# Three-finger electric gripper for round parts

**Who needs it and why**
- Water, gas and heat utilities refurbish meters in their own workshops, where small robot arms now load the test benches.
- The parts are round: registers, measuring inserts, rings. They must be picked up centred, from outside or by a bore.
- Utilities buy by tender. Stated ratings are proved at acceptance, and worn fingers must be exchangeable on site with a hex key, without opening the drive.

**What it must do**
- Grip parts of 8 to 75 mm from outside, and bores of 35 to 95 mm.
- Centre the same part repeatably within 0.05 mm.
- Press with 65 N at each finger; carry 2 kg.
- Travel the full stroke within 1 s.
- Keep its grip when power fails, and restart without letting go.
- Beside people, be settable to 140 N or less in all, even if one finger meets an obstacle alone.

**What it must fit**
- Robot flange ISO 9409-1-50-4-M6: four M6 threads and a 6 mm pin on a 50 mm circle, 63 mm rim.
- 24 V DC, 36 W at most. Supply and Modbus over RS485 come through the cells' usual five-core lead, 6 mm thick.
- Height up to 210 mm. Diameter up to 125 mm with the fingers in any position, lead exit excluded.
- Mass 1.0 kg, because it comes off the arm's payload.

**Where it works**
- Indoors, dry, some dust, up to 40 °C; IP40.

**Volume and money**
- 400 a year.
- Works cost up to €900, so that bids can stay under €2,500.
- Up to €5,000 for tooling in all.

## Design

## Two load cases

- **Normal grip:** 65 N at each of three fingers. At a friction of 0.3 they hold 3 × 65 × 0.3 = 58.5 N, against 19.6 N for 2 kg.
- **One finger blocked:** with a shared drive, a finger that meets an obstacle alone takes all 195 N. This case sizes bearings, shafts and arms.

## Reaching 8 to 75 mm inside a 125 mm circle

**1. The fingers swing instead of sliding.** A sliding jaw travels 33.5 mm for the outside range. With a 30 mm carriage it needs 63.5 mm of radius, and 62.5 mm is available. Its open slots would also need covers. A cranked finger on a vertical shaft needs only a round seal gap.

**2. The crank equals the shaft circle's radius, 24.4 mm.** A post then stands 48.8 × cos(angle/2) from the centre, on an arc that leads through the middle. With 12.2 mm sleeves, a 75 mm part puts the posts at 43.6 mm, which leaves 5.2 mm a side for the approach. An 8 mm part is held at 156°. Stops end the swing at 159°, where the arms are less than 1 mm apart.

**3. The contact sleeves are nylon.** A part that two fingers touch first must slide towards the third, which works only below a friction of tan 30° = 0.58. Rubber exceeds that; nylon has 0.3 to 0.4.

## One drive for three fingers

**4. A central pinion turns three equal wheels.** Three motors would need three gearheads, three brakes and electronic synchronising, which the €900 aim rules out. Module 0.8 with 21 and 40 teeth gives the 24.4 mm centre distance. As 21 divides by three, all wheels mesh alike and share one keyway position.

**5. Motor and reduction follow from the closed end.** The lever is 24.4 × sin(angle/2), at most 24 mm. Each shaft needs 65 × 0.024 = 1.56 N m, together 4.68 N m. A 0.06 N m motor, a 64:1 planetary gearhead at 73% and the wheels at 97% give 0.06 × 64 × 0.73 × 40/21 × 0.97 = 5.2 N m, or 72 N a finger. The gearhead delivers 2.8 N m of its rated 3. On a 75 mm part the lever is only 11 mm, so the controller lowers the current with the finger angle.

**6. A spring-applied brake holds the grip.** A self-locking worm of the same ratio would be at most 50% efficient and need 0.08 N m from the motor. The brake gives 0.1 N m; the grip asks 4.68/121.9 = 0.038 N m. The motor rests once the brake is set.

**7. Two sensors make homing unnecessary.** The rotor makes 54 turns a stroke. Its own sensor gives fine position; an absolute sensor under the first finger shaft tells which turn it is on. Both are read with the brake set.

## Carrying 195 N on one finger

**8. Two bearings, 25.5 mm apart, carry each shaft.** At mid-sleeve the force acts 45.8 mm above the upper one.
- Lower, 6 × 15 × 5: 350 N from the finger and up to 220 N from the teeth, so 570 N against a static rating of 670 N.
- Upper, 10 × 19 × 5: up to 640 N against about 840 N.
- Shaft at the upper bearing, 10 mm with a 5.5 mm hollow: 8,920 N mm / 89 mm³ = 100 MPa in bending; 303 yields at about 240.
- Teeth: 292 N / (5 × 0.8 × 0.33) = 221 MPa in bending, so both gears are case-hardened 16MnCr5, good for about 430.
- Post tang, 6 mm: 195 × 13.75 / 21.2 = 126 MPa, in 7075, against a yield of about 500.
- Arm: its ramp, the ring round the pressed-in post and the two M3 screws have yet to be worked out for 195 N.

The motor's peak on one finger would overload the lower bearing. The controller therefore caps the force at 195 N in all.

**9. Each finger has its own stop.** A hardened 4 mm pin in the head stands in a groove of the wheel. The controller halts half a degree earlier. At the capped torque, 4.68 N m on one finger, the pin presses on its hole in the magnesium head with up to 121 MPa, against a yield of about 190. The press fit's own 0.02 mm squeeze comes on top, so the hole must be reckoned with both before release, and the fit eased if it yields.

## A closed gripper on a bare adapter

**10. The base is separate.** The robot's screws lie on a 50 mm circle, under the 62 mm controller. The base is therefore bolted on first, and the closed gripper follows with four M6 screws from outside. No wire runs to the base.

**11. The drive hangs in line below the head:** gearhead, motor, brake, rotor sensor, controller. The body is waisted to 56.6 mm round it, to save mass. Its 44 mm neck passes over the 43 mm motor flange.

**12. One lead enters, and no wire crosses a moving joint.** Board cover and clamp close round a rubber strain relief, and their three ribs bite 0.6 mm into the jacket. The cores run straight to a plug under the controller. The inner leads have slack, so the board can hang down while it is plugged.

## Making 400 a year on €5,000 of tooling

Die-casting tools for body and head would exceed the tooling limit, so the metal parts come from bar and block.

- **Base, body, head:** magnesium AZ80A-T5, turned, then milled, black anodised. **Lid:** 6061, milled, black anodised. The head's bearing seats are cut in one set-up, as are the lid's, because they set the gear centres.
- **Finger shafts, rotor shaft:** stainless 303, turned, then milled.
- **Arms:** 6061, milled. **Posts:** 7075, turned. **Sleeves:** PA6, turned.
- **Wheels, pinion:** turned, broached, hobbed and hardened, with ground bores. Chamfered tooth ends help them into mesh.
- **Motor housing, end shield, magnet cup, wheel spacers:** 6061, turned; the first two are also milled.
- **Board cover, cable clamp:** PA12, sintered from powder, without a mould.
- **Strain relief:** chloroprene, the one moulded part.
- **Lamp window:** polycarbonate, turned.
- **Three circuit boards:** FR4.
- **Bought:** gearhead, frameless motor, brake, bearings, magnets, pins, keys, circlips, screws, connectors.

## Assembly and service

1. Press lower bearings, dowels and stop pins into the head; screw the gearhead under it and fit the pinion.
2. Build shafts, spacers and wheels into the lid.
3. Lower the lid with jig pins through the timing holes. One tooth out shows as 1.7 mm.
4. Screw the finger sensor under the head.
5. Build and test the motor with its brake; push it onto the gearhead and tighten three radial screws.
6. Pass the body over the drive; tighten three long M4 screws from above.
7. Fit rotor sensor and controller, plug in the lead, close clamp and cover.
8. Screw the gripper to the base, then fit the fingers. Calibrate on a master cylinder.

For service, two M3 screws release a finger complete with post and sleeve. The four M6 screws release the gripper from its base.

## Check against the brief

The changes required below before release are not yet in the model: it lacks the cap beside people, reckoned from the shortest lever, the second circuit that cuts the motor, a brake release by hand and a stronger lower bearing.

- **Outside 8–75 mm:** met; 6.0 to 85.4 mm between the sleeves, where the controller halts them.
- **Bores 35–95 mm:** met; 30.4 to 109.8 mm.
- **Centring 0.05 mm:** to be tested; bearing play and tooth errors decide it.
- **65 N a finger:** met by calculation at the longest lever, 72 N. Accuracy of the current-based force is to be tested.
- **2 kg:** met at rest, with the part's centre between the sleeves: three times the weight at a friction of 0.3. Under the arm's accelerations, to be tested.
- **Stroke in 1 s:** 159° at 241°/s takes 0.66 s; with ramps, to be tested.
- **Grip without power, restart:** brake margin 2.6; to be tested. The brake holds the position, not the force, so the test must show how much grip is left as the nylon sleeves creep.
- **140 N setting:** missed. It rests on the controller's current limit, and an obstacle nearer the hub than the post sees more force. Before release, the cap beside people must therefore be reckoned from the shortest lever at which an arm can trap a hand, and a second, independent circuit must cut the motor if the cap fails. Halfway along the crank that leaves 70 N in all at the posts, so the load carried beside people has to be worked out again. As the brake sets when power is cut, it would keep a trapped hand held; it must get a release by hand.
- **Flange, 24 V, five-core lead:** met; four M6 screw holes and a 6 mm pin hole on 50 mm, a 63 mm recess, 24 V motor and brake, a 6 mm cable entry and a five-pole plug. **Modbus over RS485:** to be tested.
- **36 W:** to be tested. The motor's full output is 31 W before losses and the brake takes 3 W, so full speed and full torque must not coincide. The controller therefore holds the lead's current to 1.5 A: 24 × 1.5 = 36 W.
- **Height, diameter:** met; 189 mm and 109.8 mm.
- **Mass 1.0 kg:** to be tested; 0.97 kg estimated. With base, body and head in 6061 it would be 1.104 kg, 0.406 of it in these three. Magnesium is a third lighter: 1.104 − 0.135 = 0.969 kg. That leaves 31 g for the components on the boards, the inner leads and the grease, too little to trust an estimate, so a complete gripper must be weighed.
- **Magnesium:** the M4 threads have the least engagement for their size, 7.2 mm, and strip at 0.75 × π × 4 × 7.2 × 160 = 10.9 kN; the screw breaks at 6.1 kN. At 60 °C the lower bearings' seats lose 0.008 of their 0.01 mm squeeze, so retaining compound holds them too. How the anodising lasts beside steel screws and pins is to be tested.
- **IP40:** outside gaps stay below 1 mm; to be tested.
- **40 °C:** to be tested.
- **Finger exchange:** met; two M3 screws from above, a 2 mm hex key, and the drive stays closed.
- **€900 and €5,000:** not costed. One drive, bar stock and sintered covers serve them; magnesium costs more than 6061, and how much has to be worked out, as have both totals.

Weak spots:
- The head overhangs the base screws, which need an angled key.
- A finger blocked alone pushes the gearhead's output shaft sideways with 292 / cos 20° = 311 N; its radial rating has yet to be confirmed.
- The stops are sized for motor torque, not for a full-speed impact, which must be calculated before release.
- An obstacle at the very tip of one finger puts up to 195 × 59.5/25.5 + 220 = 675 N on the lower bearing, just over its static rating. A bearing with a higher one must replace it.

design.py (build123d, millimetres) builds the pieces and their assembly, and ends with product, the parts list, where each made piece names the folder of its shop programs. Its other words: bodies: what moves as one, the first standing still; joins: how the copies of a body hold; joints: a tree, each at 0 in the pose drawn; stops: copies that meet at the end of a range; couples: gears, screws, belts and cables; cables: drawn only; order: each copy with the way it comes from, and how far; show: about six seconds of the product at work; stands: false if it is held, hung or bolted down; mounted: what a wall, door or bench holds; part_of: the larger machine; yearly: how many are made in a year; spec: the ratings, loads, sizes and flows of such a product; drives: what moves each axis; tools: tool points with their payload; unit: two parts of one bought reducer or screw; tolerances: datums, sizes and fits that matter, by piece. Part 1 of 2:

FILE: design.py
"""Three-finger rotary centring gripper: 24 V, 65 N a finger, ISO 9409-1-50-4-M6 flange."""
from math import acos, cos, degrees, pi, radians, sin, sqrt, tan

from build123d import *


# ---- Threads, pins and fits
PITCH = {2: 0.4, 2.5: 0.45, 3: 0.5, 4: 0.7, 6: 1}
CLEARANCE = {2: 2.4, 2.5: 2.9, 3: 3.4, 4: 4.5, 6: 6.6}
SUNK_HEAD = 2.24  # a countersunk head, in thread diameters
PILOT_PLAY, PRESS, BEARING_FIT, BOND_GAP = 0.04, 0.02, 0.01, 0.05
DOWEL_D, DOWEL_L, DOWEL_HOLE_DEPTH = 3, 8, 5
DOWEL_PRESS_D, DOWEL_SLIP_DS = DOWEL_D - PRESS, (3.03, 3.07)  # one dowel of a pair locates, the other only clocks
LEAD_IN = 0.3
EDGE = 0.4
WALL = 2

# ---- Gear train: one pinion drives the three finger wheels
MODULE, PRESSURE_ANGLE, BACKLASH = 0.8, 20, 0.03
PINION_TEETH, WHEEL_TEETH = 21, 40
SHAFT_R = MODULE * (PINION_TEETH + WHEEL_TEETH) / 2
FINGER_ANGLES = (0, 120, 240)
SWING = 159  # leaves 0.8 between the arms
PINION_W, PINION_L, PINION_HUB_D = 6, 10, 13
WHEEL_W, WHEEL_L, WHEEL_HUB_D, HUB_ROOT_R = 5, 10, 15, 0.6
TOOTH_LEAD_R, TOOTH_LEAD_H = 1, 0.6  # on the ends of the teeth that slide into mesh
WHEEL_HOLE_R, WHEEL_HOLE_D, WHEEL_HOLE_ANGLES = 10.3, 5.2, (-85, -25, 10, 45)
# Each finger has its stop: a hardened 4 m6 pin in the head's floor, which meets the ends of a groove in the hardened wheel
STOP_R, STOP_ANGLE, STOP_GROOVE_W, STOP_GROOVE_DEPTH, STOP_GROOVE_R = 11, -120, 4.4, 3.5, 0.5
STOP_PIN_D, STOP_PIN_L, STOP_PIN_END, STOP_PIN_DEPTH = 4.01, 12, 0.6, 6.5
# Timing holes in the head's floor and in each wheel line up only with the finger fully open; one tooth out is 1.7 off
TIMING_ANGLE, TIMING_HOLE_D = -55, 2.5
WHEEL_KEY, PINION_KEY = (3, 8, 1.8, 1.4), (2, 8, 1.2, 1)  # DIN 6885 A: width, length, depth in the shaft and in the hub
GEAR_PLAY = 0.02
SHIM_D, SHIM_T = 16, 0.2  # DIN 988
SPACER_D, SPACER_BORE, SPACER_L = 12.6, 10.1, 8

# ---- Bearings (bore, outside, width, inner ring's outside) and DIN 471 circlips
UPPER_BEARING = (10, 19, 5, 12.9)
LOWER_BEARING = (6, 15, 5, 8.9)
MOTOR_BEARING = (5, 11, 5, 6.9)
UPPER_SEAT_D, LOWER_SEAT_D = UPPER_BEARING[1] - BEARING_FIT, LOWER_BEARING[1] - BEARING_FIT  # pressed in
MOTOR_SEAT_D, MOTOR_JOURNAL_D = MOTOR_BEARING[1] + BEARING_FIT, MOTOR_BEARING[0] - 2 * BEARING_FIT  # sliding outside, bonded inside
END_PLAY = 0.15  # of a finger shaft, above its lower bearing
WAVE_D, WAVE_BORE, WAVE_T, WAVE_H, WAVES = 10.8, 8.8, 0.15, 0.6, 3  # the motor bearings' preload washer, as fitted
WHEEL_CLIP = dict(groove=9.6, slot=1.1, t=1, lug=3.3, back=1.8, hole=1.5, wide=3, gap=2.4)
PINION_CLIP = dict(groove=7.6, slot=0.9, t=0.8, lug=3.2, back=1.5, hole=1.2, wide=2.4, gap=1.8)

# ---- Base: the adapter, which is bolted to the robot first and takes the closed gripper
BASE_D, BASE_H = 95, 21
ROOM_R = BASE_D / 2 - WALL
CORNER_R = 4.2
FLANGE_D, FLANGE_DEPTH = 63, 2  # ISO 9409-1-50-4-M6: H8 recess for the flange's rim
FLANGE_PCD, FLANGE_BOLT, FLANGE_PIN_D = 50, 6, 6  # ISO 9409-1-50-4-M6
FLANGE_BOLT_ANGLES = (45, 135, 225, 315)
FLANGE_PIN_DEPTH, PIN_BOSS_D, PIN_BOSS_TOP = 5, 10, 8.5  # the pin's hole is blind
BASE_FLOOR, WELL_FLOOR, TROUGH_FLOOR = 6.5, 3.5, 2
WELL_D, CHANNEL_W = 34, 19
TROUGH_R, TROUGH_W, TROUGH_ARCS = 39.3, 11.8, ((-12, 12), (56, 124), (168, 192), (232, 308))
BASE_SCREW, BASE_SCREW_L, BASE_SCREW_R, BASE_SCREW_ANGLE = 6, 25, 40.5, 30
BASE_THREAD_DEPTH = 13.5
LUG_D = 12.4
BASE_DOWEL_R, BASE_DOWEL_ANGLE, DOWEL_LUG_D = 43, 42, 6.6

# ---- Cable entry: board cover and cable clamp close round the lead, and slide into a notch of the base
CABLE_D, CABLE_Z, CABLE_OUT = 6, 10.5, 58.5
RELIEF_D, RELIEF_OUT = 9.5, 28.5
COLLAR_D, COLLAR_L, COLLAR_X, SQUEEZE = 11.5, 1.5, 43.5, 0.5
RELIEF_L = BASE_D / 2 + RELIEF_OUT - COLLAR_X
CLAMP_X, CLAMP_W, TONGUE_W, TONGUE_BOTTOM = 34, 32, 14, 2.5
GRIP_RIBS, GRIP_PITCH, GRIP_RIB_W, GRIP_BITE = 3, 2.4, 0.9, 0.6  # ribs that bite into the jacket all round

# ---- Board cover: the gripper's own bottom
COVER_T, COVER_PLAY, COVER_LIP, COVER_BOSS_D, SPLIT_PLAY = 1.5, 0.4, 2, 8, 0.2
COVER_SCREW_R, COVER_SCREW_ANGLES, COVER_LUG_D = 42.5, (65, 167, 193, 295), 6
SMALL_SCREW, COVER_SCREW_L, COVER_THREAD_DEPTH = 2.5, 20, 7

# ---- Body, from its seam with the base
BODY_H = 77
WAIST_R, WAIST_Z, FLARE_R, SKIRT_BLEND = 28.3, 53, 56, 3
SCALLOP_AT, SCALLOP_ANGLE, SCALLOP_R, SCALLOP_FLOOR = 50, 25.5, 16, 13
BODY_BORE_R, NECK_D, NECK_L = 31.5, 44, 11.5
SKIRT_ROOM_H, FLARE_ROOMS = 10, ((39.3, 16), (35.5, 21.5))  # radius and ceiling of each step
NECK_RELIEF_W, NECK_RELIEF_ARCS, NECK_DOWEL_ANGLE = 8.4, ((78, 162), (198, 282), (-42, 29)), 45
LAMP_D, LAMP_Z, WINDOW_L = 4.5, 6.7, 3.5
LAMP_BOSS_R, LAMP_BOSS_W, LED_HOLE_D = 39.5, 8, 3.1

# ---- Head, from its seat on the body, and lid, from its seam with the head
LOBE_R, HEAD_H, CONE_ANGLE = 22.3, 35.5, 26
HEAD_FLOOR, SPIGOT_L, SPIGOT_BORE = 8.5, 2, 40
DRIVE_RECESS_D, DRIVE_SEAT = 32.2, 5.5
COLUMN_W, COLUMN_DOWEL_R = 7.5, 19.5
SUMP_D, SUMP_ANGLE, SUMP_FLOOR = 11.5, 33, 2  # lightening pockets beside two of the bearings
SEAT_RELIEF_D, SEAT_RELIEF_DEPTH = 10.5, 1.3
LID_T, LID_EDGE_R = 2.5, 2
LID_SCREW, LID_SCREW_L, LID_SCREW_R, LID_SCREW_ANGLES = 4, 40, 26, (60, 180, 300)
COUNTERBORE_D, COUNTERBORE_DEPTH = 7.6, 5.2
LID_THREAD_DEPTH = 8.4
BOSS_H, BOSS_D, BOSS_ROOT_D, BOSS_ROOT_H, SCREW_BOSS_D = 6.5, 23, 27, 2, 11
HUB_GAP, LIP_D, LIP_T = 0.25, 17, 1

# ---- Finger, from the hub's face
HUB_D, HUB_PROUD, HUB_EDGE = 23, 2.5, 0.5
HUB_L, HUB_RIM, HUB_CORE_D = 5.2, 3.3, 17
RIB_W, RIB_H, RIB_POCKET_DEPTH = 7.5, 1.2, 1.5
HOLLOW_D, HOLLOW_DEPTH = 5.5, 20
SHOULDER_D, LOWER_SHOULDER_D, LOWER_SHOULDER_L, JOURNAL_L = 12.5, 7.8, 0.5, 5.7
ARM_SCREW, ARM_SCREW_L, ARM_SCREW_PITCH, ARM_SCREW_SUNK = 3, 8, 12.5, 0.2
HUB_THREAD_DEPTH = 4.2
CRANK, ARM_W, ARM_T, RAMP_ANGLE, ARM_RISE, ARM_H = 24.4, 11, 6, 42, 9.5, 23
KNEE_R = 2
RAMP_FOOT = CRANK - ARM_RISE / tan(radians(RAMP_ANGLE))
RAMP_KNEE = RAMP_FOOT - ARM_T * tan(radians(RAMP_ANGLE / 2))
# The sleeves are nylon, friction 0.3 to 0.4: a part that two fingers meet first slides to the middle only below tan 30 = 0.58
SLEEVE_D, SLEEVE_L, SLEEVE_EDGE_R = 12.2, 27.5, 0.8
POST_D, POST_L, TANG_D, TANG_L, TANG_GRIP = 9, 26, 6, 8, 0.025  # the tang is pressed in, H7/s7
SLEEVE_BORE, SLEEVE_DEPTH = POST_D + BOND_GAP, POST_L + 0.2

# ---- Gearhead, from its front face
GEARHEAD_D, GEARHEAD_L, GEARHEAD_RATIO, EFFICIENCY = 32, 33, 64, 0.73
PILOT_D, PILOT_L, GEARHEAD_PCD = 19, 2, 26
GEARHEAD_SCREW, GEARHEAD_SCREW_L = 3, 8
OUTPUT_D, OUTPUT_SHOULDER, OUTPUT_L = 8, 5, 17
INPUT_D, INPUT_FLAT, INPUT_L = 4, 1.5, 8

# ---- Motor, from the top of its front bearing downward
STATOR_D, STATOR_BORE, STACK_L, WINDING_H, STATOR_RIM, SLOTS, POLES = 32, 17, 10, 3.6, 1.5, 12, 14
ROTOR_D, ROTOR_BORE, ROTOR_L = 16.2, 8, 14
MOTOR_TORQUE, MOTOR_RPM, MOTOR_AMPS, PEAK_AMPS = 0.06, 4900, 1.4, 2
HOUSING_D, HOUSING_L, HOUSING_FRONT, WINDING_ROOM_D = 35, 25, 1, 30.5
MOTOR_BOSS_D, MOTOR_LIP_D = 13.8, 9.5
MOUTH_L, MOUTH_FLAT, MOUTH_FLAT_W = 6, 17.3, 6  # the housing's mouth takes the gearhead, and three screws go in from outside
HOUSING_SCREW_ANGLES, HOUSING_SCREW_L = (60, 180, 300), 5
MOTOR_FLANGE_D, MOTOR_FLANGE_T, MOTOR_SCREW_R = 43, 4, 18.8
STACK_TOP = 4 + WINDING_H
ROTOR_TOP = STACK_TOP - (ROTOR_L - STACK_L) / 2
SHIELD_T, SHIELD_SPIGOT_L, RECESS_D = 4, 2, 30
SHIELD_SCREW_ANGLES, STANDOFF_ANGLES = (30, 150, 270), (90, 210, 330)
LEAD_SLOT_ANGLES, LEAD_SLOT_W, LEAD_SLOT_R = (60, 240), 5.2, 13
ROTOR_SHOULDER_D, ROTOR_COLLAR_D, ROTOR_COLLAR_L = 6.6, 10, 1
BRAKE_D, BRAKE_L, BRAKE_PCD, BRAKE_FLAT, BRAKE_HEAD_DEPTH = 28, 14, 23, 2, 2
BRAKE_FLANGE_T, BRAKE_DISC_T, BRAKE_PLATE_T, BRAKE_GAP, BRAKE_LEAD_ANGLE = 1.5, 2, 1.5, 0.05, 135
MINI_SCREW, BRAKE_SCREW_L = 2, 16
MAGNET_D, MAGNET_T, MAGNET_GAP = 6, 2.5, 2.4  # the gap is to the board's face
CUP_D, CUP_BORE, CUP_L, CUP_STUB_L = 7.8, 4, 5.5, 2.5

# ---- Boards
ENCODER_W, ENCODER_BACK, ENCODER_FRONT, ENCODER_T, ENCODER_CORNER = 26, 7, 21.5, 1.6, 3
ENCODER_PITCH, ENCODER_SPACER_L, ENCODER_SOCKET_Y = 20, 5, -17.5
BOARD_D, BOARD_T, STANDOFF_L, STANDOFF_STUD, STANDOFF_AF = 62, 1.6, 25, 6, 5
BOARD_HOLE = {2: 2.2, 2.5: 2.7}
# Finger sensor: an arc under the head, whose chip looks through a window at a magnet in the end of the first finger's shaft
SENSOR_W, SENSOR_ARC, SENSOR_T, SENSOR_PLAY, SENSOR_WINDOW_D, SENSOR_ROOM_H = 11, 18, 1, 0.5, 10, 3.5
SENSOR_SCREW_R, SENSOR_SCREW_ANGLE, SENSOR_THREAD_DEPTH, SENSOR_SOCKET_R, SENSOR_SOCKET_TURN = 26.5, 22, 5, 23, -90
FINGER_MAGNET_D, FINGER_MAGNET_T = 4, 2
# JST series: pitch, length beyond the end pins, width, socket's height, mated height, wire
SERIES = {"PH": (2, 3.9, 4.5, 6, 8, 1.2), "PH side-entry": (2, 3.9, 4.8, 7.6, 9.6, 1.2), "SH": (1, 3, 2.9, 4.25, 6.3, 0.7)}
# Controller's sockets: series, poles, x, y, turn. The supply's lies under the board with its mouth toward the lead.
SUPPLY_SOCKET = ("PH side-entry", 5, -17, 0, 90)
SOCKETS = {
    "Motor": ("PH", 3, 12.5, 22, 0),
    "Brake": ("PH", 2, -15, 21, 0),
    "Thermistor": ("SH", 2, -17, -19.5, 0),
    "Encoder": ("SH", 6, 0, -26, 180),
    "Lamp": ("SH", 2, 17, -19.5, 0),
    "Sensor": ("SH", 3, 25, -8.5, 90),
}

# ---- Heights above the robot's flange
Z_HEAD = BASE_H + BODY_H
Z_FLOOR = Z_HEAD + HEAD_FLOOR
Z_LID = Z_HEAD + HEAD_H
Z_HUB = Z_LID + LID_T + HUB_PROUD
Z_UPPER_BEARING = Z_LID - BOSS_H
Z_WHEEL = Z_UPPER_BEARING - SPACER_L - WHEEL_L
Z_GEARHEAD = Z_HEAD + DRIVE_SEAT
Z_MOTOR = Z_GEARHEAD - GEARHEAD_L - LIP_T
Z_SHIELD = Z_MOTOR - HOUSING_L
Z_BRAKE = Z_SHIELD - SHIELD_T
Z_ENCODER = Z_BRAKE - BRAKE_L - ENCODER_SPACER_L
Z_MAGNET = Z_ENCODER + MAGNET_GAP
Z_BOARD = Z_BRAKE - STANDOFF_L
Z_SUPPLY = Z_BOARD - BOARD_T - SERIES[SUPPLY_SOCKET[0]][2] / 2
Z_COVER = BASE_FLOOR + 0.5
KEY_Z = Z_WHEEL + WHEEL_L / 2 - Z_HUB

UP, DOWN = (Align.CENTER, Align.CENTER, Align.MIN), (Align.CENTER, Align.CENTER, Align.MAX)
CUT = Mode.SUBTRACT


def polar(r, angle):
    return r * cos(radians(angle)), r * sin(radians(angle))


def ring(r, angles):
    return [polar(r, a) for a in angles]


def four_ways(r, angle):
    """Four places, mirrored about both axes."""
    return ring(r, (angle, 180 - angle, 180 + angle, -angle))


def beside_shafts(r, angle):
    """The same place beside each finger's shaft; the angle is measured from the open finger."""
    return [(x + polar(r, finger + angle)[0], y + polar(r, finger + angle)[1]) for (x, y), finger in zip(SHAFTS, FINGER_ANGLES)]


def at_height(places, z):
    return Locations(*[(x, y, z) for x, y in places])


def from_below(places, z=0):
    return Locations(*[Location((x, y, z), (180, 0, 0)) for x, y in places])


def radial(angle, r, z):
    """A place on a round face, with its z pointing outward."""
    return Rot(0, 0, angle) * Pos(r, 0, z) * Rot(0, 90, 0)


SHAFTS = ring(SHAFT_R, FINGER_ANGLES)
BASE_SCREWS = four_ways(BASE_SCREW_R, BASE_SCREW_ANGLE)
BASE_DOWELS = four_ways(BASE_DOWEL_R, BASE_DOWEL_ANGLE)[:2]
SCALLOPS = four_ways(SCALLOP_AT, SCALLOP_ANGLE)
FLANGE_BOLTS = ring(FLANGE_PCD / 2, FLANGE_BOLT_ANGLES)
FLANGE_PIN = polar(FLANGE_PCD / 2, 0)
COVER_SCREWS = ring(COVER_SCREW_R, COVER_SCREW_ANGLES)
LID_SCREWS = ring(LID_SCREW_R, LID_SCREW_ANGLES)
LID_DOWELS = ring(COLUMN_DOWEL_R, LID_SCREW_ANGLES[:2])
SUMPS = ring(LID_SCREW_R, [angle + SUMP_ANGLE for angle in FINGER_ANGLES[1:]])
NECK_DOWEL = polar(LID_SCREW_R, NECK_DOWEL_ANGLE)
GEARHEAD_SCREWS = four_ways(GEARHEAD_PCD / 2, 45)
SHIELD_SCREWS = ring(MOTOR_SCREW_R, SHIELD_SCREW_ANGLES)
STANDOFFS = ring(MOTOR_SCREW_R, STANDOFF_ANGLES)
BRAKE_SCREWS = ring(BRAKE_PCD / 2, STANDOFF_ANGLES)
ENCODER_SCREWS = ring(ENCODER_PITCH / 2, (0, 180))
ARM_SCREWS = ring(ARM_SCREW_PITCH / 2, (0, 180))
SENSOR_SCREWS = ring(SENSOR_SCREW_R, (-SENSOR_SCREW_ANGLE, SENSOR_SCREW_ANGLE))
STOP_PINS = beside_shafts(STOP_R, STOP_ANGLE)
TIMING_HOLES = beside_shafts(STOP_R, TIMING_ANGLE)
WHEEL_TIMING_HOLE = polar(STOP_R, TIMING_ANGLE)
WHEEL_WINDOWS = ring(WHEEL_HOLE_R, WHEEL_HOLE_ANGLES)


# ---- Sketches and features that several pieces share
def half_section(outline):
    """A turned piece's half section from (radius, z) corners; a third number is the radius of the arc that leads there."""
    with BuildSketch(Plane.XZ, mode=Mode.PRIVATE) as section:
        with BuildLine():
            for start, end in zip(outline, outline[1:] + outline[:1]):
                if len(end) == 3:
                    RadiusArc(start[:2], end[:2], end[2])
                elif start[:2] != end:
                    Line(start[:2], end)
        make_face()
    return section.sketch


def drill_depth(size, thread_depth):
    return thread_depth + 1.6 * PITCH[size]


def blind_hole(d, depth):
    """A hole down from the current places, ending in a 140 degree drill point."""
    point = d / 2 * tan(radians(20))
    Cylinder(d / 2, depth, align=DOWN, mode=CUT)
    with Locations((0, 0, -depth)):
        Cone(0, d / 2, point, align=DOWN, mode=CUT)


def tapped_hole(size, depth):
    Cylinder(size / 2, depth, align=DOWN, mode=CUT)
    blind_hole(size - PITCH[size], drill_depth(size, depth))


def lead_in(d, size=LEAD_IN):
    Cone(d / 2, d / 2 + size, size, align=DOWN, mode=CUT)


def dowel_hole(d):
    blind_hole(d, DOWEL_HOLE_DEPTH)
    lead_in(d)


def sharp_corners(sketch):
    """The corners of a pocket that point outward, where a cutter leaves its radius."""
    found = []
    for face in sketch.faces():
        for corner in face.vertices():
            round_it = [face.is_inside(Vector(corner) + Vector(*polar(0.05, a))) for a in range(5, 360, 10)]
            if sum(round_it) < 17:
                found.append(corner)
    return found


def lobed_outline(radius):
    with BuildSketch(mode=Mode.PRIVATE) as outline:
        RegularPolygon(SHAFT_R, 3)
        offset(amount=radius)
    return outline.sketch


def arc_slots(radius, width, arcs):
    with BuildSketch(mode=Mode.PRIVATE) as slots:
        for start, end in arcs:
            SlotArc(Edge.make_circle(radius, start_angle=start, end_angle=end), width)
    return slots.sketch


def sensor_outline(play=0):
    return arc_slots(SHAFT_R, SENSOR_W + 2 * play, [(-SENSOR_ARC, SENSOR_ARC)])


def lugged_room(*blocks, lugs=(), inset=0):
    """The inside of base and skirt: a round room less the lugs of screws and dowels, and any further lugs and blocks (x, y, width, height)."""
    with BuildSketch(mode=Mode.PRIVATE) as room:
        Circle(ROOM_R - CORNER_R)
        for places, d in ((BASE_SCREWS, LUG_D), (BASE_DOWELS, DOWEL_LUG_D), *lugs):
            with Locations(*places):
                Circle(d / 2 + CORNER_R, mode=CUT)
        for x, y, width, height in blocks:
            with Locations((x, y)):
                RectangleRounded(width + 2 * CORNER_R, height + 2 * CORNER_R, CORNER_R + EDGE, mode=CUT)
        offset(amount=CORNER_R - inset)
    return room.sketch


def skirt_room(*blocks, inset=0):
    """With the lamp's boss and the lugs of the cover's screws."""
    lamp_boss = (0, -LAMP_BOSS_R - LAMP_BOSS_W, LAMP_BOSS_W, 2 * LAMP_BOSS_W)
    return lugged_room(lamp_boss, *blocks, lugs=[(COVER_SCREWS, COVER_LUG_D)], inset=inset)


def gear_outline(teeth):
    """Involute teeth, the first one on +x."""
    pitch_r = MODULE * teeth / 2
    base_r, tip_r, root_r = pitch_r * cos(radians(PRESSURE_ANGLE)), pitch_r + MODULE, pitch_r - 1.25 * MODULE

    def involute(r):
        angle = acos(min(base_r / r, 1))
        return tan(angle) - angle

    def half_tooth(r):
        return degrees((pi * MODULE / 2 - BACKLASH) / (2 * pitch_r) + involute(pitch_r) - involute(r))

    start_r = max(base_r, root_r)
    radii = [start_r + (tip_r - start_r) * (k / 5) ** 1.5 for k in range(6)]
    with BuildSketch(mode=Mode.PRIVATE) as outline:
        with BuildLine():
            for middle in (k * 360 / teeth for k in range(teeth)):
                for side in (-1, 1):
                    Spline([polar(r, middle + side * half_tooth(r)) for r in radii])
                    if root_r < start_r:
                        Line(*[polar(r, middle + side * half_tooth(r)) for r in (root_r, start_r)])
                CenterArc((0, 0), tip_r, middle - half_tooth(tip_r), 2 * half_tooth(tip_r))
                CenterArc((0, 0), root_r, middle + half_tooth(root_r), 360 / teeth - 2 * half_tooth(root_r))
        make_face()
    return outline.sketch


def key_place(key, shaft_d, z):
    """A parallel key's place in a shaft, on +x."""
    return Pos(shaft_d / 2 - key[2], 0, z) * Rot(0, 90, 0)


def keyway(key, shaft_d, length):
    Box(shaft_d / 2 + key[3], key[0], length, align=(Align.MIN, Align.CENTER, Align.MIN), mode=CUT)


def flatted(d, flat):
    """A round with one flat, on +x, so far from the axis."""
    with BuildSketch(mode=Mode.PRIVATE) as outline:
        Circle(d / 2)
        with Locations((flat, 0)):
            Rectangle(d, d, align=(Align.MIN, Align.CENTER), mode=CUT)
    return outline.sketch


# ---- Base
def base_outline():
    r, recess = BASE_D / 2, (FLANGE_D + PILOT_PLAY / 2) / 2
    return [(0, FLANGE_DEPTH), (recess, FLANGE_DEPTH), (recess, EDGE), (recess + EDGE, 0), (r - EDGE, 0), (r, EDGE),
            (r, BASE_H - EDGE), (r - EDGE, BASE_H), (0, BASE_H)]


def base_pockets():
    """Each pocket's outline and floor, from the top down; the last is the notch for the cable entry."""
    with BuildSketch(mode=Mode.PRIVATE) as round_boss:
        add(lugged_room())
        with Locations(FLANGE_PIN):
            Circle(PIN_BOSS_D / 2, mode=CUT)
    with BuildSketch(mode=Mode.PRIVATE) as well:
        SlotCenterPoint((-TROUGH_R / 2 + CHANNEL_W / 4, 0), (0, 0), CHANNEL_W)
        SlotCenterToCenter(2 * TROUGH_R - CHANNEL_W, CHANNEL_W, rotation=90)
    with BuildSketch(mode=Mode.PRIVATE) as notch:
        with Locations((-ROOM_R, 0)):
            RectangleRounded(TONGUE_W + CORNER_R, TONGUE_W + 2 * COVER_PLAY, CORNER_R)
    return [(lugged_room(), PIN_BOSS_TOP), (round_boss.sketch, BASE_FLOOR), (well.sketch, WELL_FLOOR),
            (arc_slots(TROUGH_R, TROUGH_W, TROUGH_ARCS), TROUGH_FLOOR), (notch.sketch, TROUGH_FLOOR)]


def make_base():
    with BuildPart() as base:
        revolve(half_section(base_outline()), Axis.Z)
        for outline, floor in base_pockets():
            extrude(Pos(0, 0, floor) * outline, BASE_H, dir=(0, 0, 1), mode=CUT)
        Hole(WELL_D / 2)
        with at_height(FLANGE_BOLTS, BASE_FLOOR):
            CounterSinkHole(CLEARANCE[FLANGE_BOLT] / 2, SUNK_HEAD * FLANGE_BOLT / 2, counter_sink_angle=90)
        with from_below([FLANGE_PIN], FLANGE_DEPTH):
            Cylinder(FLANGE_PIN_D / 2, FLANGE_PIN_DEPTH, align=DOWN, mode=CUT)
            lead_in(FLANGE_PIN_D)
        with at_height(BASE_SCREWS, BASE_H):
            tapped_hole(BASE_SCREW, BASE_THREAD_DEPTH)
        with at_height(BASE_DOWELS, BASE_H):
            dowel_hole(DOWEL_PRESS_D)
    return base.part


# ---- Cable entry and board cover
CABLE_ENTRY = radial(180, COLLAR_X, CABLE_Z)


def make_strain_relief():
    """Along z from the collar's bearing face."""
    with BuildPart() as relief:
        Cylinder(RELIEF_D / 2, RELIEF_L, align=UP)
        fillet(relief.edges().sort_by(Axis.Z)[-1], 0.6)
        Cylinder(COLLAR_D / 2, COLLAR_L, align=DOWN)
        Hole(CABLE_D / 2)
    return relief.part


def cable_seat():
    """Half section of what cover and clamp close round: the strain relief, its collar, and the ribs on the bare jacket."""
    sleeve, collar, jacket, rib = (RELIEF_D - SQUEEZE) / 2, (COLLAR_D + SPLIT_PLAY) / 2, (CABLE_D + SPLIT_PLAY) / 2, CABLE_D / 2 - GRIP_BITE
    back, end = -COLLAR_L - SPLIT_PLAY, CLAMP_X - COLLAR_X
    middles = [(back + end) / 2 + GRIP_PITCH * ((GRIP_RIBS - 1) / 2 - k) for k in range(GRIP_RIBS)]
    ribs = [corner for z in middles for corner in ((jacket, z + GRIP_RIB_W), (rib, z + GRIP_RIB_W / 2), (rib, z - GRIP_RIB_W / 2), (jacket, z - GRIP_RIB_W))]
    return half_section([(0, RELIEF_D), (sleeve, RELIEF_D), (sleeve, 0), (collar, 0), (collar, back), (jacket, back), *ribs, (jacket, end), (0, end)])


def cable_block(width, inner_x):
    """Plan of the cable entry: the bay between two lugs, and the tongue that closes the base's notch."""
    with BuildSketch(mode=Mode.PRIVATE) as block:
        Rectangle(BASE_D, TONGUE_W)
        Circle(BASE_D / 2, mode=Mode.INTERSECT)
        add(lugged_room(inset=COVER_PLAY))
        with Locations((-inner_x, 0)):
            Rectangle(BASE_D, width, align=(Align.MAX, Align.CENTER), mode=Mode.INTERSECT)
    return block.sketch


def make_cable_clamp():
    """The upper half of the cable entry; its pilot stands in the skirt."""
    plan = cable_block(CLAMP_W, CLAMP_X + SPLIT_PLAY)
    with BuildPart() as clamp:
        extrude(Pos(0, 0, CABLE_Z) * plan, BASE_H - CABLE_Z, dir=(0, 0, 1))
        with BuildSketch(Plane.XY.offset(BASE_H)):
            add(skirt_room(inset=COVER_PLAY))
            add(cable_block(TONGUE_W, CLAMP_X + SPLIT_PLAY), mode=Mode.INTERSECT)
        extrude(amount=COVER_LIP)
        revolve(CABLE_ENTRY * cable_seat(), Axis((0, 0, CABLE_Z), (1, 0, 0)), mode=CUT)
        with Locations(*COVER_SCREWS[1:3]):
            Hole(CLEARANCE[SMALL_SCREW] / 2)
    return clamp.part


def make_board_cover():
    """A tub round the controller, whose lip stands in the skirt; the lower half of the cable entry is part of it."""
    bay = (-CLAMP_X - COVER_PLAY - LUG_D / 2, 0, LUG_D, 2 * BASE_SCREWS[0][1])
    floor, rim = Z_COVER + COVER_T, BASE_H + COVER_LIP
    with BuildPart() as cover:
        extrude(Pos(0, 0, Z_COVER) * skirt_room(bay, inset=COVER_PLAY), rim - Z_COVER, dir=(0, 0, 1))
        with BuildSketch(Plane.XY.offset(Z_COVER)):
            with Locations(COVER_SCREWS[0], COVER_SCREWS[3]):
                Circle(COVER_BOSS_D / 2)
            Circle(ROOM_R - COVER_PLAY, mode=Mode.INTERSECT)
        extrude(amount=BASE_H - Z_COVER)
        extrude(Pos(0, 0, Z_COVER) * cable_block(CLAMP_W, CLAMP_X - COVER_T), CABLE_Z - Z_COVER, dir=(0, 0, 1))
        extrude(Pos(0, 0, TONGUE_BOTTOM) * cable_block(TONGUE_W, CLAMP_X), Z_COVER - TONGUE_BOTTOM, dir=(0, 0, 1))
        extrude(Pos(0, 0, floor) * skirt_room(bay, inset=COVER_PLAY + COVER_T), rim, dir=(0, 0, 1), mode=CUT)
        with at_height([FLANGE_PIN], Z_COVER):  # a dome over the base's pin boss
            height = PIN_BOSS_TOP - BASE_FLOOR
            Cylinder(PIN_BOSS_D / 2 + COVER_PLAY + COVER_T, height + COVER_T, align=UP)
            Cylinder(PIN_BOSS_D / 2 + COVER_PLAY, height, align=UP, mode=CUT)
        revolve(CABLE_ENTRY * cable_seat(), Axis((0, 0, CABLE_Z), (1, 0, 0)), mode=CUT)
        with Locations((-CLAMP_X, 0, floor)):  # the cores' way, which the clamp closes
            Box(2 * COVER_T, RELIEF_D, rim, align=(Align.MIN, Align.CENTER, Align.MIN), mode=CUT)
        with Locations(*COVER_SCREWS):
            Hole(CLEARANCE[SMALL_SCREW] / 2)
    return cover.part


# ---- Body
FLARE_CENTRE = WAIST_R + FLARE_R
BODY_TOP_R = FLARE_CENTRE - sqrt(FLARE_R**2 - (BODY_H - WAIST_Z) ** 2)


def body_outside():
    """Skirt, blend and one hollow arc, from the seam up."""
    r = BASE_D / 2
    reach = FLARE_CENTRE - r + SKIRT_BLEND
    drop = sqrt((FLARE_R + SKIRT_BLEND) ** 2 - reach**2)
    share = FLARE_R / (FLARE_R + SKIRT_BLEND)
    return [(r - EDGE, 0), (r, EDGE), (r, WAIST_Z - drop), (FLARE_CENTRE - reach * share, WAIST_Z - drop * share, -SKIRT_BLEND),
            (BODY_TOP_R, BODY_H, FLARE_R)]


def body_inside():
    """Neck, even wall and wide bore, from the top down."""
    neck, waist, arc = NECK_D / 2, WAIST_R - WALL, FLARE_R + WALL
    return [(neck + EDGE, BODY_H), (neck, BODY_H - EDGE), (neck, BODY_H - NECK_L), (waist, BODY_H - NECK_L - 1), (waist, WAIST_Z),
            (BODY_BORE_R, WAIST_Z - sqrt(arc**2 - (FLARE_CENTRE - BODY_BORE_R) ** 2), -arc), (BODY_BORE_R, 0)]


def flare_room(radius):
    """A step inside the flare; it runs out into the bore beside the scallops."""
    with BuildSketch(mode=Mode.PRIVATE) as room:
        Circle(radius)
        with Locations(*SCALLOPS):
            Circle(SCALLOP_AT - BODY_BORE_R + EDGE, mode=CUT)
        Rectangle(BASE_D, 2 * polar(BODY_BORE_R, SCALLOP_ANGLE)[1], mode=CUT)
        fillet(room.vertices().filter_by(lambda corner: Vector(corner).length > radius - 0.1), CORNER_R)
    return room.sketch


def body_pockets():
    """Each pocket's outline and ceiling, from the seam up."""
    return [(skirt_room(), SKIRT_ROOM_H)] + [(flare_room(radius), ceiling) for radius, ceiling in FLARE_ROOMS]


def neck_reliefs():
    """They leave three pilot faces, round the lid's screws."""
    return arc_slots(NECK_D / 2, NECK_RELIEF_W, NECK_RELIEF_ARCS)


def make_body():
    with BuildPart() as body:
        revolve(half_section(body_outside() + body_inside()), Axis.Z)
        for outline, ceiling in body_pockets():
            extrude(outline, ceiling, dir=(0, 0, 1), mode=CUT)
        extrude(Pos(0, 0, BODY_H) * neck_reliefs(), NECK_L + 2, dir=(0, 0, -1), mode=CUT)
        extrude(Pos(0, 0, BODY_H) * sensor_outline(SENSOR_PLAY), SENSOR_ROOM_H, dir=(0, 0, -1), mode=CUT)
        with at_height(SCALLOPS, SCALLOP_FLOOR):
            Cylinder(SCALLOP_R, WAIST_Z - SCALLOP_FLOOR, align=UP, mode=CUT)
        with at_height(BASE_SCREWS, SCALLOP_FLOOR):
            Cylinder(CLEARANCE[BASE_SCREW] / 2, SCALLOP_FLOOR, align=DOWN, mode=CUT)
        for (x, y), d in zip(BASE_DOWELS, DOWEL_SLIP_DS):
            with from_below([(x, y)]):
                dowel_hole(d)
        with from_below(COVER_SCREWS):
            tapped_hole(SMALL_SCREW, COVER_THREAD_DEPTH)
        with at_height(LID_SCREWS, BODY_H):
            tapped_hole(LID_SCREW, LID_THREAD_DEPTH)
        with at_height([NECK_DOWEL], BODY_H):
            dowel_hole(DOWEL_PRESS_D)
        with Locations(Location((0, -BASE_D / 2, LAMP_Z), (90, 0, 0))):
            blind_hole(LAMP_D, WINDOW_L)
            Cylinder(LED_HOLE_D / 2, BASE_D / 2 - LAMP_BOSS_R + 1, align=DOWN, mode=CUT)
    return body.part


def window_outline():
    r = (LAMP_D - BOND_GAP) / 2
    return [(0, -WINDOW_L), (r - LEAD_IN, -WINDOW_L), (r, LEAD_IN - WINDOW_L), (r, 0), (r - 0.2, 0.2), (0, 0.2)]


def make_lamp_window():
    with BuildPart() as window:
        revolve(half_section(window_outline()), Axis.Z)
    return window.part


# ---- Head and lid
HEAD_BLANK_R = SHAFT_R + LOBE_R + 0.5


def head_underside():
    """Seat for the gearhead, spigot and cone, from the axis outward."""
    spigot, recess = (NECK_D - PILOT_PLAY) / 2, DRIVE_RECESS_D / 2
    return [(0, DRIVE_SEAT), (recess, DRIVE_SEAT), (recess, 0), (SPIGOT_BORE / 2, -SPIGOT_L), (spigot - EDGE, -SPIGOT_L), (spigot, EDGE - SPIGOT_L),
            (spigot, 0), (BODY_TOP_R, 0), (HEAD_BLANK_R, (HEAD_BLANK_R - BODY_TOP_R) * tan(radians(CONE_ANGLE)))]


def head_pockets():
    with BuildSketch(mode=Mode.PRIVATE) as gear_room:
        add(lobed_outline(LOBE_R - WALL))
        with PolarLocations(COLUMN_DOWEL_R + COLUMN_W, 3, LID_SCREW_ANGLES[0]):
            SlotCenterToCenter(2 * COLUMN_W, COLUMN_W, mode=CUT)
        fillet(sharp_corners(gear_room), CORNER_R)
    return [(lobed_outline(LOBE_R - WALL), HEAD_H - BOSS_H), (gear_room.sketch, HEAD_FLOOR)]


def make_head():
    seat_d, seat_depth = LOWER_SEAT_D, LOWER_BEARING[2]
    with BuildPart() as head:
        revolve(half_section(head_underside() + [(HEAD_BLANK_R, HEAD_H), (0, HEAD_H)]), Axis.Z)
        extrude(lobed_outline(LOBE_R), HEAD_H, both=True, mode=Mode.INTERSECT)
        for outline, floor in head_pockets():
            extrude(Pos(0, 0, floor) * outline, HEAD_H, dir=(0, 0, 1), mode=CUT)
        with at_height(SHAFTS, HEAD_FLOOR):
            Cylinder(seat_d / 2, seat_depth, align=DOWN, mode=CUT)
            Cylinder(SEAT_RELIEF_D / 2, seat_depth + SEAT_RELIEF_DEPTH, align=DOWN, mode=CUT)
            lead_in(seat_d)
        with at_height(SUMPS, SUMP_FLOOR):
            Cylinder(SUMP_D / 2, HEAD_FLOOR, align=UP, mode=CUT)
        with at_height(STOP_PINS, HEAD_FLOOR):
            blind_hole(STOP_PIN_D - PRESS, STOP_PIN_DEPTH)
            lead_in(STOP_PIN_D - PRESS)
        with Locations(*TIMING_HOLES):
            Hole(TIMING_HOLE_D / 2)
        extrude(sensor_outline(SENSOR_PLAY), SPIGOT_L, dir=(0, 0, -1), mode=CUT)
        with Locations(SHAFTS[0]):
            Hole(SENSOR_WINDOW_D / 2)
        with from_below(SENSOR_SCREWS):
            tapped_hole(MINI_SCREW, SENSOR_THREAD_DEPTH)
        Hole((PILOT_D + PILOT_PLAY) / 2)
        with at_height(GEARHEAD_SCREWS, HEAD_FLOOR):
            Hole(CLEARANCE[GEARHEAD_SCREW] / 2)
        with at_height(LID_SCREWS, 0):
            Hole(CLEARANCE[LID_SCREW] / 2)
        with at_height(LID_DOWELS, HEAD_H - BOSS_H):
            dowel_hole(DOWEL_PRESS_D)
        with from_below([NECK_DOWEL]):
            dowel_hole(DOWEL_SLIP_DS[1])
    return head.part


def lid_bosses(diameter):
    """Three round bearing bosses, and three pads that stand on the head's columns."""
    with BuildSketch(mode=Mode.PRIVATE) as bosses:
        with Locations(*SHAFTS):
            Circle(diameter / 2)
        for angle in LID_SCREW_ANGLES:
            with Locations(Location(polar((COLUMN_DOWEL_R + 2 + LID_SCREW_R) / 2, angle), angle)):
                SlotCenterToCenter(LID_SCREW_R - COLUMN_DOWEL_R - 2, SCREW_BOSS_D)
    return bosses.sketch


def make_lid():
    seat_d, seat_depth = UPPER_SEAT_D, UPPER_BEARING[2]
    with BuildPart() as lid:
        extrude(lobed_outline(LOBE_R), LID_T, dir=(0, 0, 1))
        fillet(lid.edges().group_by(Axis.Z)[-1], LID_EDGE_R)
        extrude(lid_bosses(BOSS_ROOT_D), BOSS_ROOT_H, dir=(0, 0, -1))
        extrude(lid_bosses(BOSS_D), BOSS_H, dir=(0, 0, -1))
        with at_height(SHAFTS, LID_T):
            CounterBoreHole(LIP_D / 2, HUB_D / 2 + HUB_GAP, LID_T + BOSS_H - seat_depth - LIP_T)
        with from_below(SHAFTS, -BOSS_H):
            Cylinder(seat_d / 2, seat_depth, align=DOWN, mode=CUT)
            lead_in(seat_d)
        with at_height(LID_SCREWS, LID_T):
            CounterBoreHole(CLEARANCE[LID_SCREW] / 2, COUNTERBORE_D / 2, COUNTERBORE_DEPTH)
        for (x, y), d in zip(LID_DOWELS, DOWEL_SLIP_DS):
            with from_below([(x, y)], -BOSS_H):
                dowel_hole(d)
    return lid.part


# ---- Finger
GROOVE_TOP = Z_WHEEL - SHIM_T - Z_HUB


def finger_shaft_outline():
    """From the lower journal's end up to the hub's back."""
    journal, shaft, step = (LOWER_BEARING[0] - BEARING_FIT) / 2, (UPPER_BEARING[0] - BEARING_FIT) / 2, LOWER_SHOULDER_D / 2
    floor, shoulder = Z_FLOOR - Z_HUB, Z_UPPER_BEARING + UPPER_BEARING[2] - Z_HUB
    end, start = floor - JOURNAL_L, floor + LOWER_SHOULDER_L
    return [(0, end), (journal - LEAD_IN, end), (journal, end + LEAD_IN), (journal, floor + END_PLAY), (step, floor + END_PLAY), (step, start),
            (shaft - 0.1, start), (shaft, start + 0.1), (shaft, shoulder), (SHOULDER_D / 2, shoulder), (SHOULDER_D / 2, -HUB_L),
            (HUB_CORE_D / 2, -HUB_L), (HUB_CORE_D / 2, -HUB_RIM), (HUB_D / 2, -HUB_RIM)]


def hub_face(top):
    return [(HUB_D / 2, -HUB_EDGE), (HUB_D / 2 - HUB_EDGE, 0), (HUB_D / 2 - HUB_EDGE, top), (0, top)]


def rib_outline(play=0):
    with BuildSketch(mode=Mode.PRIVATE) as rib:
        SlotCenterToCenter(ARM_SCREW_PITCH, RIB_W - play)
    return rib.sketch


def make_finger_shaft():
    shaft_r = UPPER_BEARING[0] / 2
    with BuildPart() as shaft:
        revolve(half_section(finger_shaft_outline() + hub_face(0)), Axis.Z)
        extrude(rib_outline(PILOT_PLAY), RIB_H, dir=(0, 0, 1))
        with BuildSketch(Plane.XY.offset(GROOVE_TOP)):
            Circle(shaft_r + 1)
            Circle(WHEEL_CLIP["groove"] / 2, mode=CUT)
        extrude(amount=-WHEEL_CLIP["slot"], mode=CUT)
        add(key_place(WHEEL_KEY, UPPER_BEARING[0], KEY_Z) * make_key(WHEEL_KEY), mode=CUT)
        with Locations((0, 0, RIB_H)):
            blind_hole(HOLLOW_D, HOLLOW_DEPTH)
        with at_height(ARM_SCREWS, RIB_H):
            tapped_hole(ARM_SCREW, HUB_THREAD_DEPTH)
        with Locations((0, 0, Z_FLOOR - JOURNAL_L - Z_HUB)):
            Cylinder((FINGER_MAGNET_D + BOND_GAP) / 2, FINGER_MAGNET_T, align=UP, mode=CUT)
    return shaft.part


def arm_plan():
    with BuildSketch(mode=Mode.PRIVATE) as plan:
        with Locations(((CRANK - ARM_SCREW_PITCH / 2) / 2, 0)):
            SlotCenterToCenter(CRANK + ARM_SCREW_PITCH / 2, ARM_W)
    return plan.sketch


def make_finger_arm():
    tail, nose = -ARM_SCREW_PITCH - ARM_W, CRANK + ARM_W
    crest = ARM_T + (CRANK - RAMP_KNEE) * tan(radians(RAMP_ANGLE))
    with BuildPart() as arm:
        with BuildSketch(Plane.XZ) as side:
            Polygon((tail, 0), (RAMP_FOOT, 0), (CRANK, ARM_RISE), (nose, ARM_RISE), (nose, ARM_H), (CRANK, ARM_H), (CRANK, crest),
                    (RAMP_KNEE, ARM_T), (tail, ARM_T), align=None)
            fillet(side.vertices().sort_by_distance((RAMP_KNEE, ARM_T))[0], KNEE_R)
        extrude(amount=ARM_W, both=True)
        extrude(arm_plan(), ARM_H, dir=(0, 0, 1), mode=Mode.INTERSECT)
        chamfer(arm.edges().filter_by(GeomType.CIRCLE).filter_by_position(Axis.Z, ARM_T, ARM_T).sort_by(Axis.X)[0], EDGE)  # runs on up the ramp
        with Locations((CRANK, 0, ARM_RISE)):
            Cylinder(ARM_W / 2, ARM_H - ARM_RISE, align=UP)
        with Locations((CRANK, 0, ARM_H)):
            blind_hole(TANG_D, TANG_L + 1.5)
            lead_in(TANG_D)
        extrude(rib_outline(), RIB_POCKET_DEPTH, dir=(0, 0, 1), mode=CUT)
        with at_height(ARM_SCREWS, ARM_T):
            CounterSinkHole(CLEARANCE[ARM_SCREW] / 2, SUNK_HEAD * ARM_SCREW / 2 + ARM_SCREW_SUNK, counter_sink_angle=90)
    return arm.part


def post_outline():
    tang, r = (TANG_D + TANG_GRIP) / 2, POST_D / 2
    return [(0, -TANG_L), (tang - LEAD_IN, -TANG_L), (tang, 0.8 - TANG_L), (tang, 0), (r, 0), (r, POST_L - EDGE), (r - EDGE, POST_L), (0, POST_L)]


def make_finger_post():
    with BuildPart() as post:
        revolve(half_section(post_outline()), Axis.Z)
    return post.part


def sleeve_outside():
    """From the mouth up to the tip."""
    r = SLEEVE_D / 2
    return [(r - LEAD_IN, 0), (r, LEAD_IN), (r, SLEEVE_L - SLEEVE_EDGE_R), (r - SLEEVE_EDGE_R, SLEEVE_L, -SLEEVE_EDGE_R)]


def make_finger_sleeve():
    with BuildPart() as sleeve:
        revolve(half_section(sleeve_outside() + [(0, SLEEVE_L), (0, 0)]), Axis.Z)
        Cylinder(SLEEVE_BORE / 2, SLEEVE_DEPTH, align=UP, mode=CUT)
    return sleeve.part


# ---- Gears
WHEEL_BORE, PINION_BORE = UPPER_BEARING[0] + GEAR_PLAY, OUTPUT_D + GEAR_PLAY


def gear_hub(d, width, length):
    """From the hub's end down to the face of the teeth."""
    return [(d / 2, length), (d / 2, width + HUB_ROOT_R), (d / 2 + HUB_ROOT_R, width, -HUB_ROOT_R)]


def tooth_lead(teeth, face, inward):
    """The chamfer on one end of the teeth, from that face out to the tips."""
    tip = MODULE * (teeth + 2) / 2
    return [(tip - TOOTH_LEAD_R, face), (tip + TOOTH_LEAD_R, face + 2 * inward * TOOTH_LEAD_H), (tip + TOOTH_LEAD_R, face)]


def stop_groove():
    """Its ends meet the stop pin with the finger open and closed."""
    short = degrees((STOP_GROOVE_W - STOP_PIN_D) / 2 / STOP_R)
    return arc_slots(STOP_R, STOP_GROOVE_W, [(STOP_ANGLE - SWING + short, STOP_ANGLE - short)])


def make_finger_wheel():
    with BuildPart() as wheel:
        extrude(gear_outline(WHEEL_TEETH), WHEEL_W, dir=(0, 0, 1))
        revolve(half_section(tooth_lead(WHEEL_TEETH, 0, 1)), Axis.Z, mode=CUT)
        revolve(half_section(gear_hub(WHEEL_HUB_D, WHEEL_W, WHEEL_L) + [(0, WHEEL_W), (0, WHEEL_L)]), Axis.Z)
        Hole(WHEEL_BORE / 2)
        with Locations((0, 0, WHEEL_L)):
            lead_in(WHEEL_BORE)
        keyway(WHEEL_KEY, UPPER_BEARING[0], WHEEL_L)
        extrude(stop_groove(), STOP_GROOVE_DEPTH, dir=(0, 0, 1), mode=CUT)
        fillet(wheel.edges().filter_by_position(Axis.Z, STOP_GROOVE_DEPTH - 0.1, STOP_GROOVE_DEPTH + 0.1), STOP_GROOVE_R)
        with Locations(*WHEEL_WINDOWS):
            Hole(WHEEL_HOLE_D / 2)
        with Locations(WHEEL_TIMING_HOLE):
            Hole(TIMING_HOLE_D / 2)
        with from_below([WHEEL_TIMING_HOLE]):
            lead_in(TIMING_HOLE_D)
    return wheel.part


def make_pinion():
    with BuildPart() as pinion:
        extrude(gear_outline(PINION_TEETH), PINION_W, dir=(0, 0, 1))
        revolve(half_section(tooth_lead(PINION_TEETH, PINION_W, -1)), Axis.Z, mode=CUT)
        revolve(half_section(gear_hub(PINION_HUB_D, PINION_W, PINION_L) + [(0, PINION_W), (0, PINION_L)]), Axis.Z)
        Hole(PINION_BORE / 2)
        with Locations(Rot(180, 0, 0)):
            lead_in(PINION_BORE)
        keyway(PINION_KEY, OUTPUT_D, PINION_L)
    return pinion.part


def make_wheel_spacer():
    with BuildPart() as spacer:
        Cylinder(SPACER_D / 2, SPACER_L, align=UP)
        Hole(SPACER_BORE / 2)
    return spacer.part


# ---- Motor
STATOR_SEAT_D = STATOR_D + BOND_GAP
REAR_BEARING_TOP = LIP_T - SHIELD_T + WAVE_H + MOTOR_BEARING[2]  # above the end shield's face
CUP_TOP = Z_MAGNET + CUP_L - Z_MOTOR


MOUTH_TOP, HOUSING_SCREW_Z = LIP_T + MOUTH_L, LIP_T + MOUTH_L / 2


def housing_mouth():
    """From the lip over the front bearing out to the rim."""
    bore = (GEARHEAD_D + PILOT_PLAY) / 2
    return [(MOTOR_LIP_D / 2, LIP_T), (bore, LIP_T), (bore, MOUTH_TOP - LEAD_IN), (bore + LEAD_IN, MOUTH_TOP)]


def housing_outside():
    flange = MOTOR_FLANGE_T - HOUSING_L
    return [(HOUSING_D / 2, MOUTH_TOP), (HOUSING_D / 2, flange), (MOTOR_FLANGE_D / 2, flange), (MOTOR_FLANGE_D / 2, -HOUSING_L)]


def housing_inside():
    seat, room, bearing = STATOR_SEAT_D / 2, WINDING_ROOM_D / 2, MOTOR_SEAT_D / 2
    boss = -MOTOR_BEARING[2]
    return [(seat + LEAD_IN, -HOUSING_L), (seat, LEAD_IN - HOUSING_L), (seat, -STACK_TOP), (room, -STACK_TOP), (room, boss),
            (bearing + LEAD_IN, boss), (bearing, boss + LEAD_IN), (bearing, 0), (MOTOR_LIP_D / 2, 0)]


def boss_recess():
    """The room round a motor bearing's boss."""
    with BuildSketch(mode=Mode.PRIVATE) as recess:
        Circle(RECESS_D / 2)
        Circle(MOTOR_BOSS_D / 2, mode=CUT)
    return recess.sketch


def make_motor_housing():
    with BuildPart() as housing:
        revolve(half_section(housing_mouth() + housing_outside() + housing_inside()), Axis.Z)
        extrude(Pos(0, 0, -HOUSING_FRONT) * boss_recess(), STACK_TOP, dir=(0, 0, -1), mode=CUT)
        with Locations(*[radial(angle, MOUTH_FLAT, HOUSING_SCREW_Z) for angle in HOUSING_SCREW_ANGLES]):
            Box(MOUTH_L, MOUTH_FLAT_W, WALL, align=UP, mode=CUT)
            Cylinder(CLEARANCE[SMALL_SCREW] / 2, WALL, align=DOWN, mode=CUT)
        with at_height(SHIELD_SCREWS, -HOUSING_L):
            Cylinder(SMALL_SCREW / 2, MOTOR_FLANGE_T, align=UP, mode=CUT)
        with at_height(STANDOFFS, -HOUSING_L):
            Cylinder(CLEARANCE[SMALL_SCREW] / 2, MOTOR_FLANGE_T, align=UP, mode=CUT)
    return housing.part

def shield_outline():
    """From the face that bears on the housing; the brake's face is below."""
    spigot, bearing, lip = (STATOR_SEAT_D - PILOT_PLAY) / 2, MOTOR_SEAT_D / 2, LIP_T - SHIELD_T
    return [(MOTOR_LIP_D / 2, -SHIELD_T), (MOTOR_FLANGE_D / 2, -SHIELD_T), (MOTOR_FLANGE_D / 2, 0), (spigot, 0), (spigot, SHIELD_SPIGOT_L - LEAD_IN),
            (spigot - LEAD_IN, SHIELD_SPIGOT_L), (bearing + LEAD_IN, SHIELD_SPIGOT_L), (bearing, SHIELD_SPIGOT_L - LEAD_IN), (bearing, lip), (MOTOR_LIP_D / 2, lip)]


def lead_slots():
    with BuildSketch(mode=Mode.PRIVATE) as slots:
        for angle in LEAD_SLOT_ANGLES:
            SlotCenterPoint(polar(MOTOR_FLANGE_D / 2, angle), polar(LEAD_SLOT_R, angle), LEAD_SLOT_W)
    return slots.sketch


def make_end_shield():
    with BuildPart() as shield:
        revolve(half_section(shield_outline()), Axis.Z)
        extrude(boss_recess(), SHIELD_SPIGOT_L, dir=(0, 0, 1), mode=CUT)
        extrude(lead_slots(), SHIELD_T, both=True, mode=CUT)
        for places, d in ((SHIELD_SCREWS, CLEARANCE[SMALL_SCREW]), (STANDOFFS, SMALL_SCREW), (BRAKE_SCREWS, MINI_SCREW)):
            with Locations(*places):
                Hole(d / 2)
    return shield.part


def rotor_shaft_front():
    """From the gearhead's end down to the collar."""
    tip, journal, step, seat = (INPUT_D - 0.02) / 2, MOTOR_JOURNAL_D / 2, ROTOR_SHOULDER_D / 2, (ROTOR_BORE - 0.03) / 2
    shoulder, collar = -MOTOR_BEARING[2], -ROTOR_TOP - ROTOR_L
    return [(0, INPUT_L), (tip - LEAD_IN, INPUT_L), (tip, INPUT_L - LEAD_IN), (tip, 0.5), (journal - LEAD_IN, 0.5), (journal, 0.5 - LEAD_IN), (journal, shoulder),
            (step, shoulder), (step, -ROTOR_TOP), (seat - LEAD_IN, -ROTOR_TOP), (seat, -ROTOR_TOP - LEAD_IN), (seat, collar), (ROTOR_COLLAR_D / 2, collar)]


def rotor_shaft_rear():
    """From the collar down to the stub of the magnet's cup."""
    journal, step, tail, tip = MOTOR_JOURNAL_D / 2, ROTOR_SHOULDER_D / 2, (MOTOR_BEARING[0] - PILOT_PLAY) / 2, (CUP_BORE - PILOT_PLAY) / 2
    collar, shoulder, brake = -ROTOR_TOP - ROTOR_L - ROTOR_COLLAR_L, REAR_BEARING_TOP - HOUSING_L, -HOUSING_L - SHIELD_T
    end = CUP_TOP - CUP_STUB_L
    return [(ROTOR_COLLAR_D / 2, collar), (step, collar), (step, shoulder), (journal, shoulder), (journal, brake + 0.5), (tail, brake), (tail, CUP_TOP),
            (tip, CUP_TOP), (tip, end + LEAD_IN), (tip - LEAD_IN, end), (0, end)]


# Flats for the sun pinion and the brake disc: distance from the axis, lower end, upper end
ROTOR_FLATS = ((INPUT_FLAT - 0.01, 1, INPUT_L), (BRAKE_FLAT - 0.02, CUP_TOP, -HOUSING_L - SHIELD_T - 0.5))


def make_rotor_shaft():
    with BuildPart() as shaft:
        revolve(half_section(rotor_shaft_front() + rotor_shaft_rear()), Axis.Z)
        for flat, low, high in ROTOR_FLATS:
            with Locations((flat, 0, low)):
                Box(ROTOR_BORE, ROTOR_BORE, high - low, align=(Align.MIN, Align.CENTER, Align.MIN), mode=CUT)
    return shaft.part


def cup_inside():
    """From the magnet's face up."""
    seat = (MAGNET_D + BOND_GAP) / 2
    return [(seat, 0), (seat, MAGNET_T), (CUP_BORE / 2, MAGNET_T), (CUP_BORE / 2, CUP_L)]


def make_magnet_cup():
    with BuildPart() as cup:
        revolve(half_section(cup_inside() + [(CUP_D / 2, CUP_L), (CUP_D / 2, 0)]), Axis.Z)
    return cup.part


# ---- Boards
def make_controller_board():
    with BuildPart() as board:
        Cylinder(BOARD_D / 2, BOARD_T, align=UP)
        with Locations(*STANDOFFS):
            Hole(BOARD_HOLE[SMALL_SCREW] / 2)
    return board.part


def make_encoder_board():
    with BuildPart() as board:
        with BuildSketch():
            with Locations((0, ENCODER_BACK)):
                RectangleRounded(ENCODER_W, ENCODER_BACK + ENCODER_FRONT, ENCODER_CORNER, align=(Align.CENTER, Align.MAX))
        extrude(amount=ENCODER_T)
        with Locations(*ENCODER_SCREWS):
            Hole(BOARD_HOLE[MINI_SCREW] / 2)
    return board.part


def make_sensor_board():
    with BuildPart() as board:
        extrude(sensor_outline(), SENSOR_T, dir=(0, 0, 1))
        with Locations(*SENSOR_SCREWS):
            Hole(BOARD_HOLE[MINI_SCREW] / 2)
    return board.part


# ---- Bought units
CARRIER_D, CARRIER_TOP, CARRIER_L, SUN_D, OUTPUT_NECK_D = 21, 7, 16.5, 8, 11


def make_gearhead_case():
    with BuildPart() as case:
        Cylinder(GEARHEAD_D / 2, GEARHEAD_L, align=DOWN)
        Cylinder(PILOT_D / 2, PILOT_L, align=UP)
        chamfer(case.edges().sort_by(Axis.Z)[-1], LEAD_IN)
        chamfer(case.edges().sort_by(Axis.Z)[0], 0.5)
        with Locations((0, 0, 0.2 - CARRIER_TOP)):
            Cylinder(CARRIER_D / 2 + 0.2, CARRIER_L + 0.4, align=DOWN, mode=CUT)
        Hole(OUTPUT_NECK_D / 2 + 0.03)
        with Locations(*GEARHEAD_SCREWS):
            Cylinder(GEARHEAD_SCREW / 2, 6.5, align=DOWN, mode=CUT)
        with Locations(*[radial(angle, GEARHEAD_D / 2, MOUTH_L / 2 - GEARHEAD_L) for angle in HOUSING_SCREW_ANGLES]):
            Cylinder(SMALL_SCREW / 2, HOUSING_SCREW_L, align=DOWN, mode=CUT)
    return case.part


def make_gearhead_output():
    with BuildPart() as output:
        with Locations((0, 0, -CARRIER_TOP)):
            Cylinder(CARRIER_D / 2, CARRIER_L, align=DOWN)
            Cylinder(OUTPUT_NECK_D / 2, CARRIER_TOP + OUTPUT_SHOULDER, align=UP)
        Cylinder(OUTPUT_D / 2, OUTPUT_L, align=UP)
        chamfer(output.edges().sort_by(Axis.Z)[-1], LEAD_IN)
        add(key_place(PINION_KEY, OUTPUT_D, OUTPUT_SHOULDER + PINION_L / 2) * make_key(PINION_KEY), mode=CUT)
        with BuildSketch(Plane.XY.offset(OUTPUT_SHOULDER + PINION_L)):
            Circle(OUTPUT_D)
            Circle(PINION_CLIP["groove"] / 2, mode=CUT)
        extrude(amount=PINION_CLIP["slot"], mode=CUT)
    return output.part
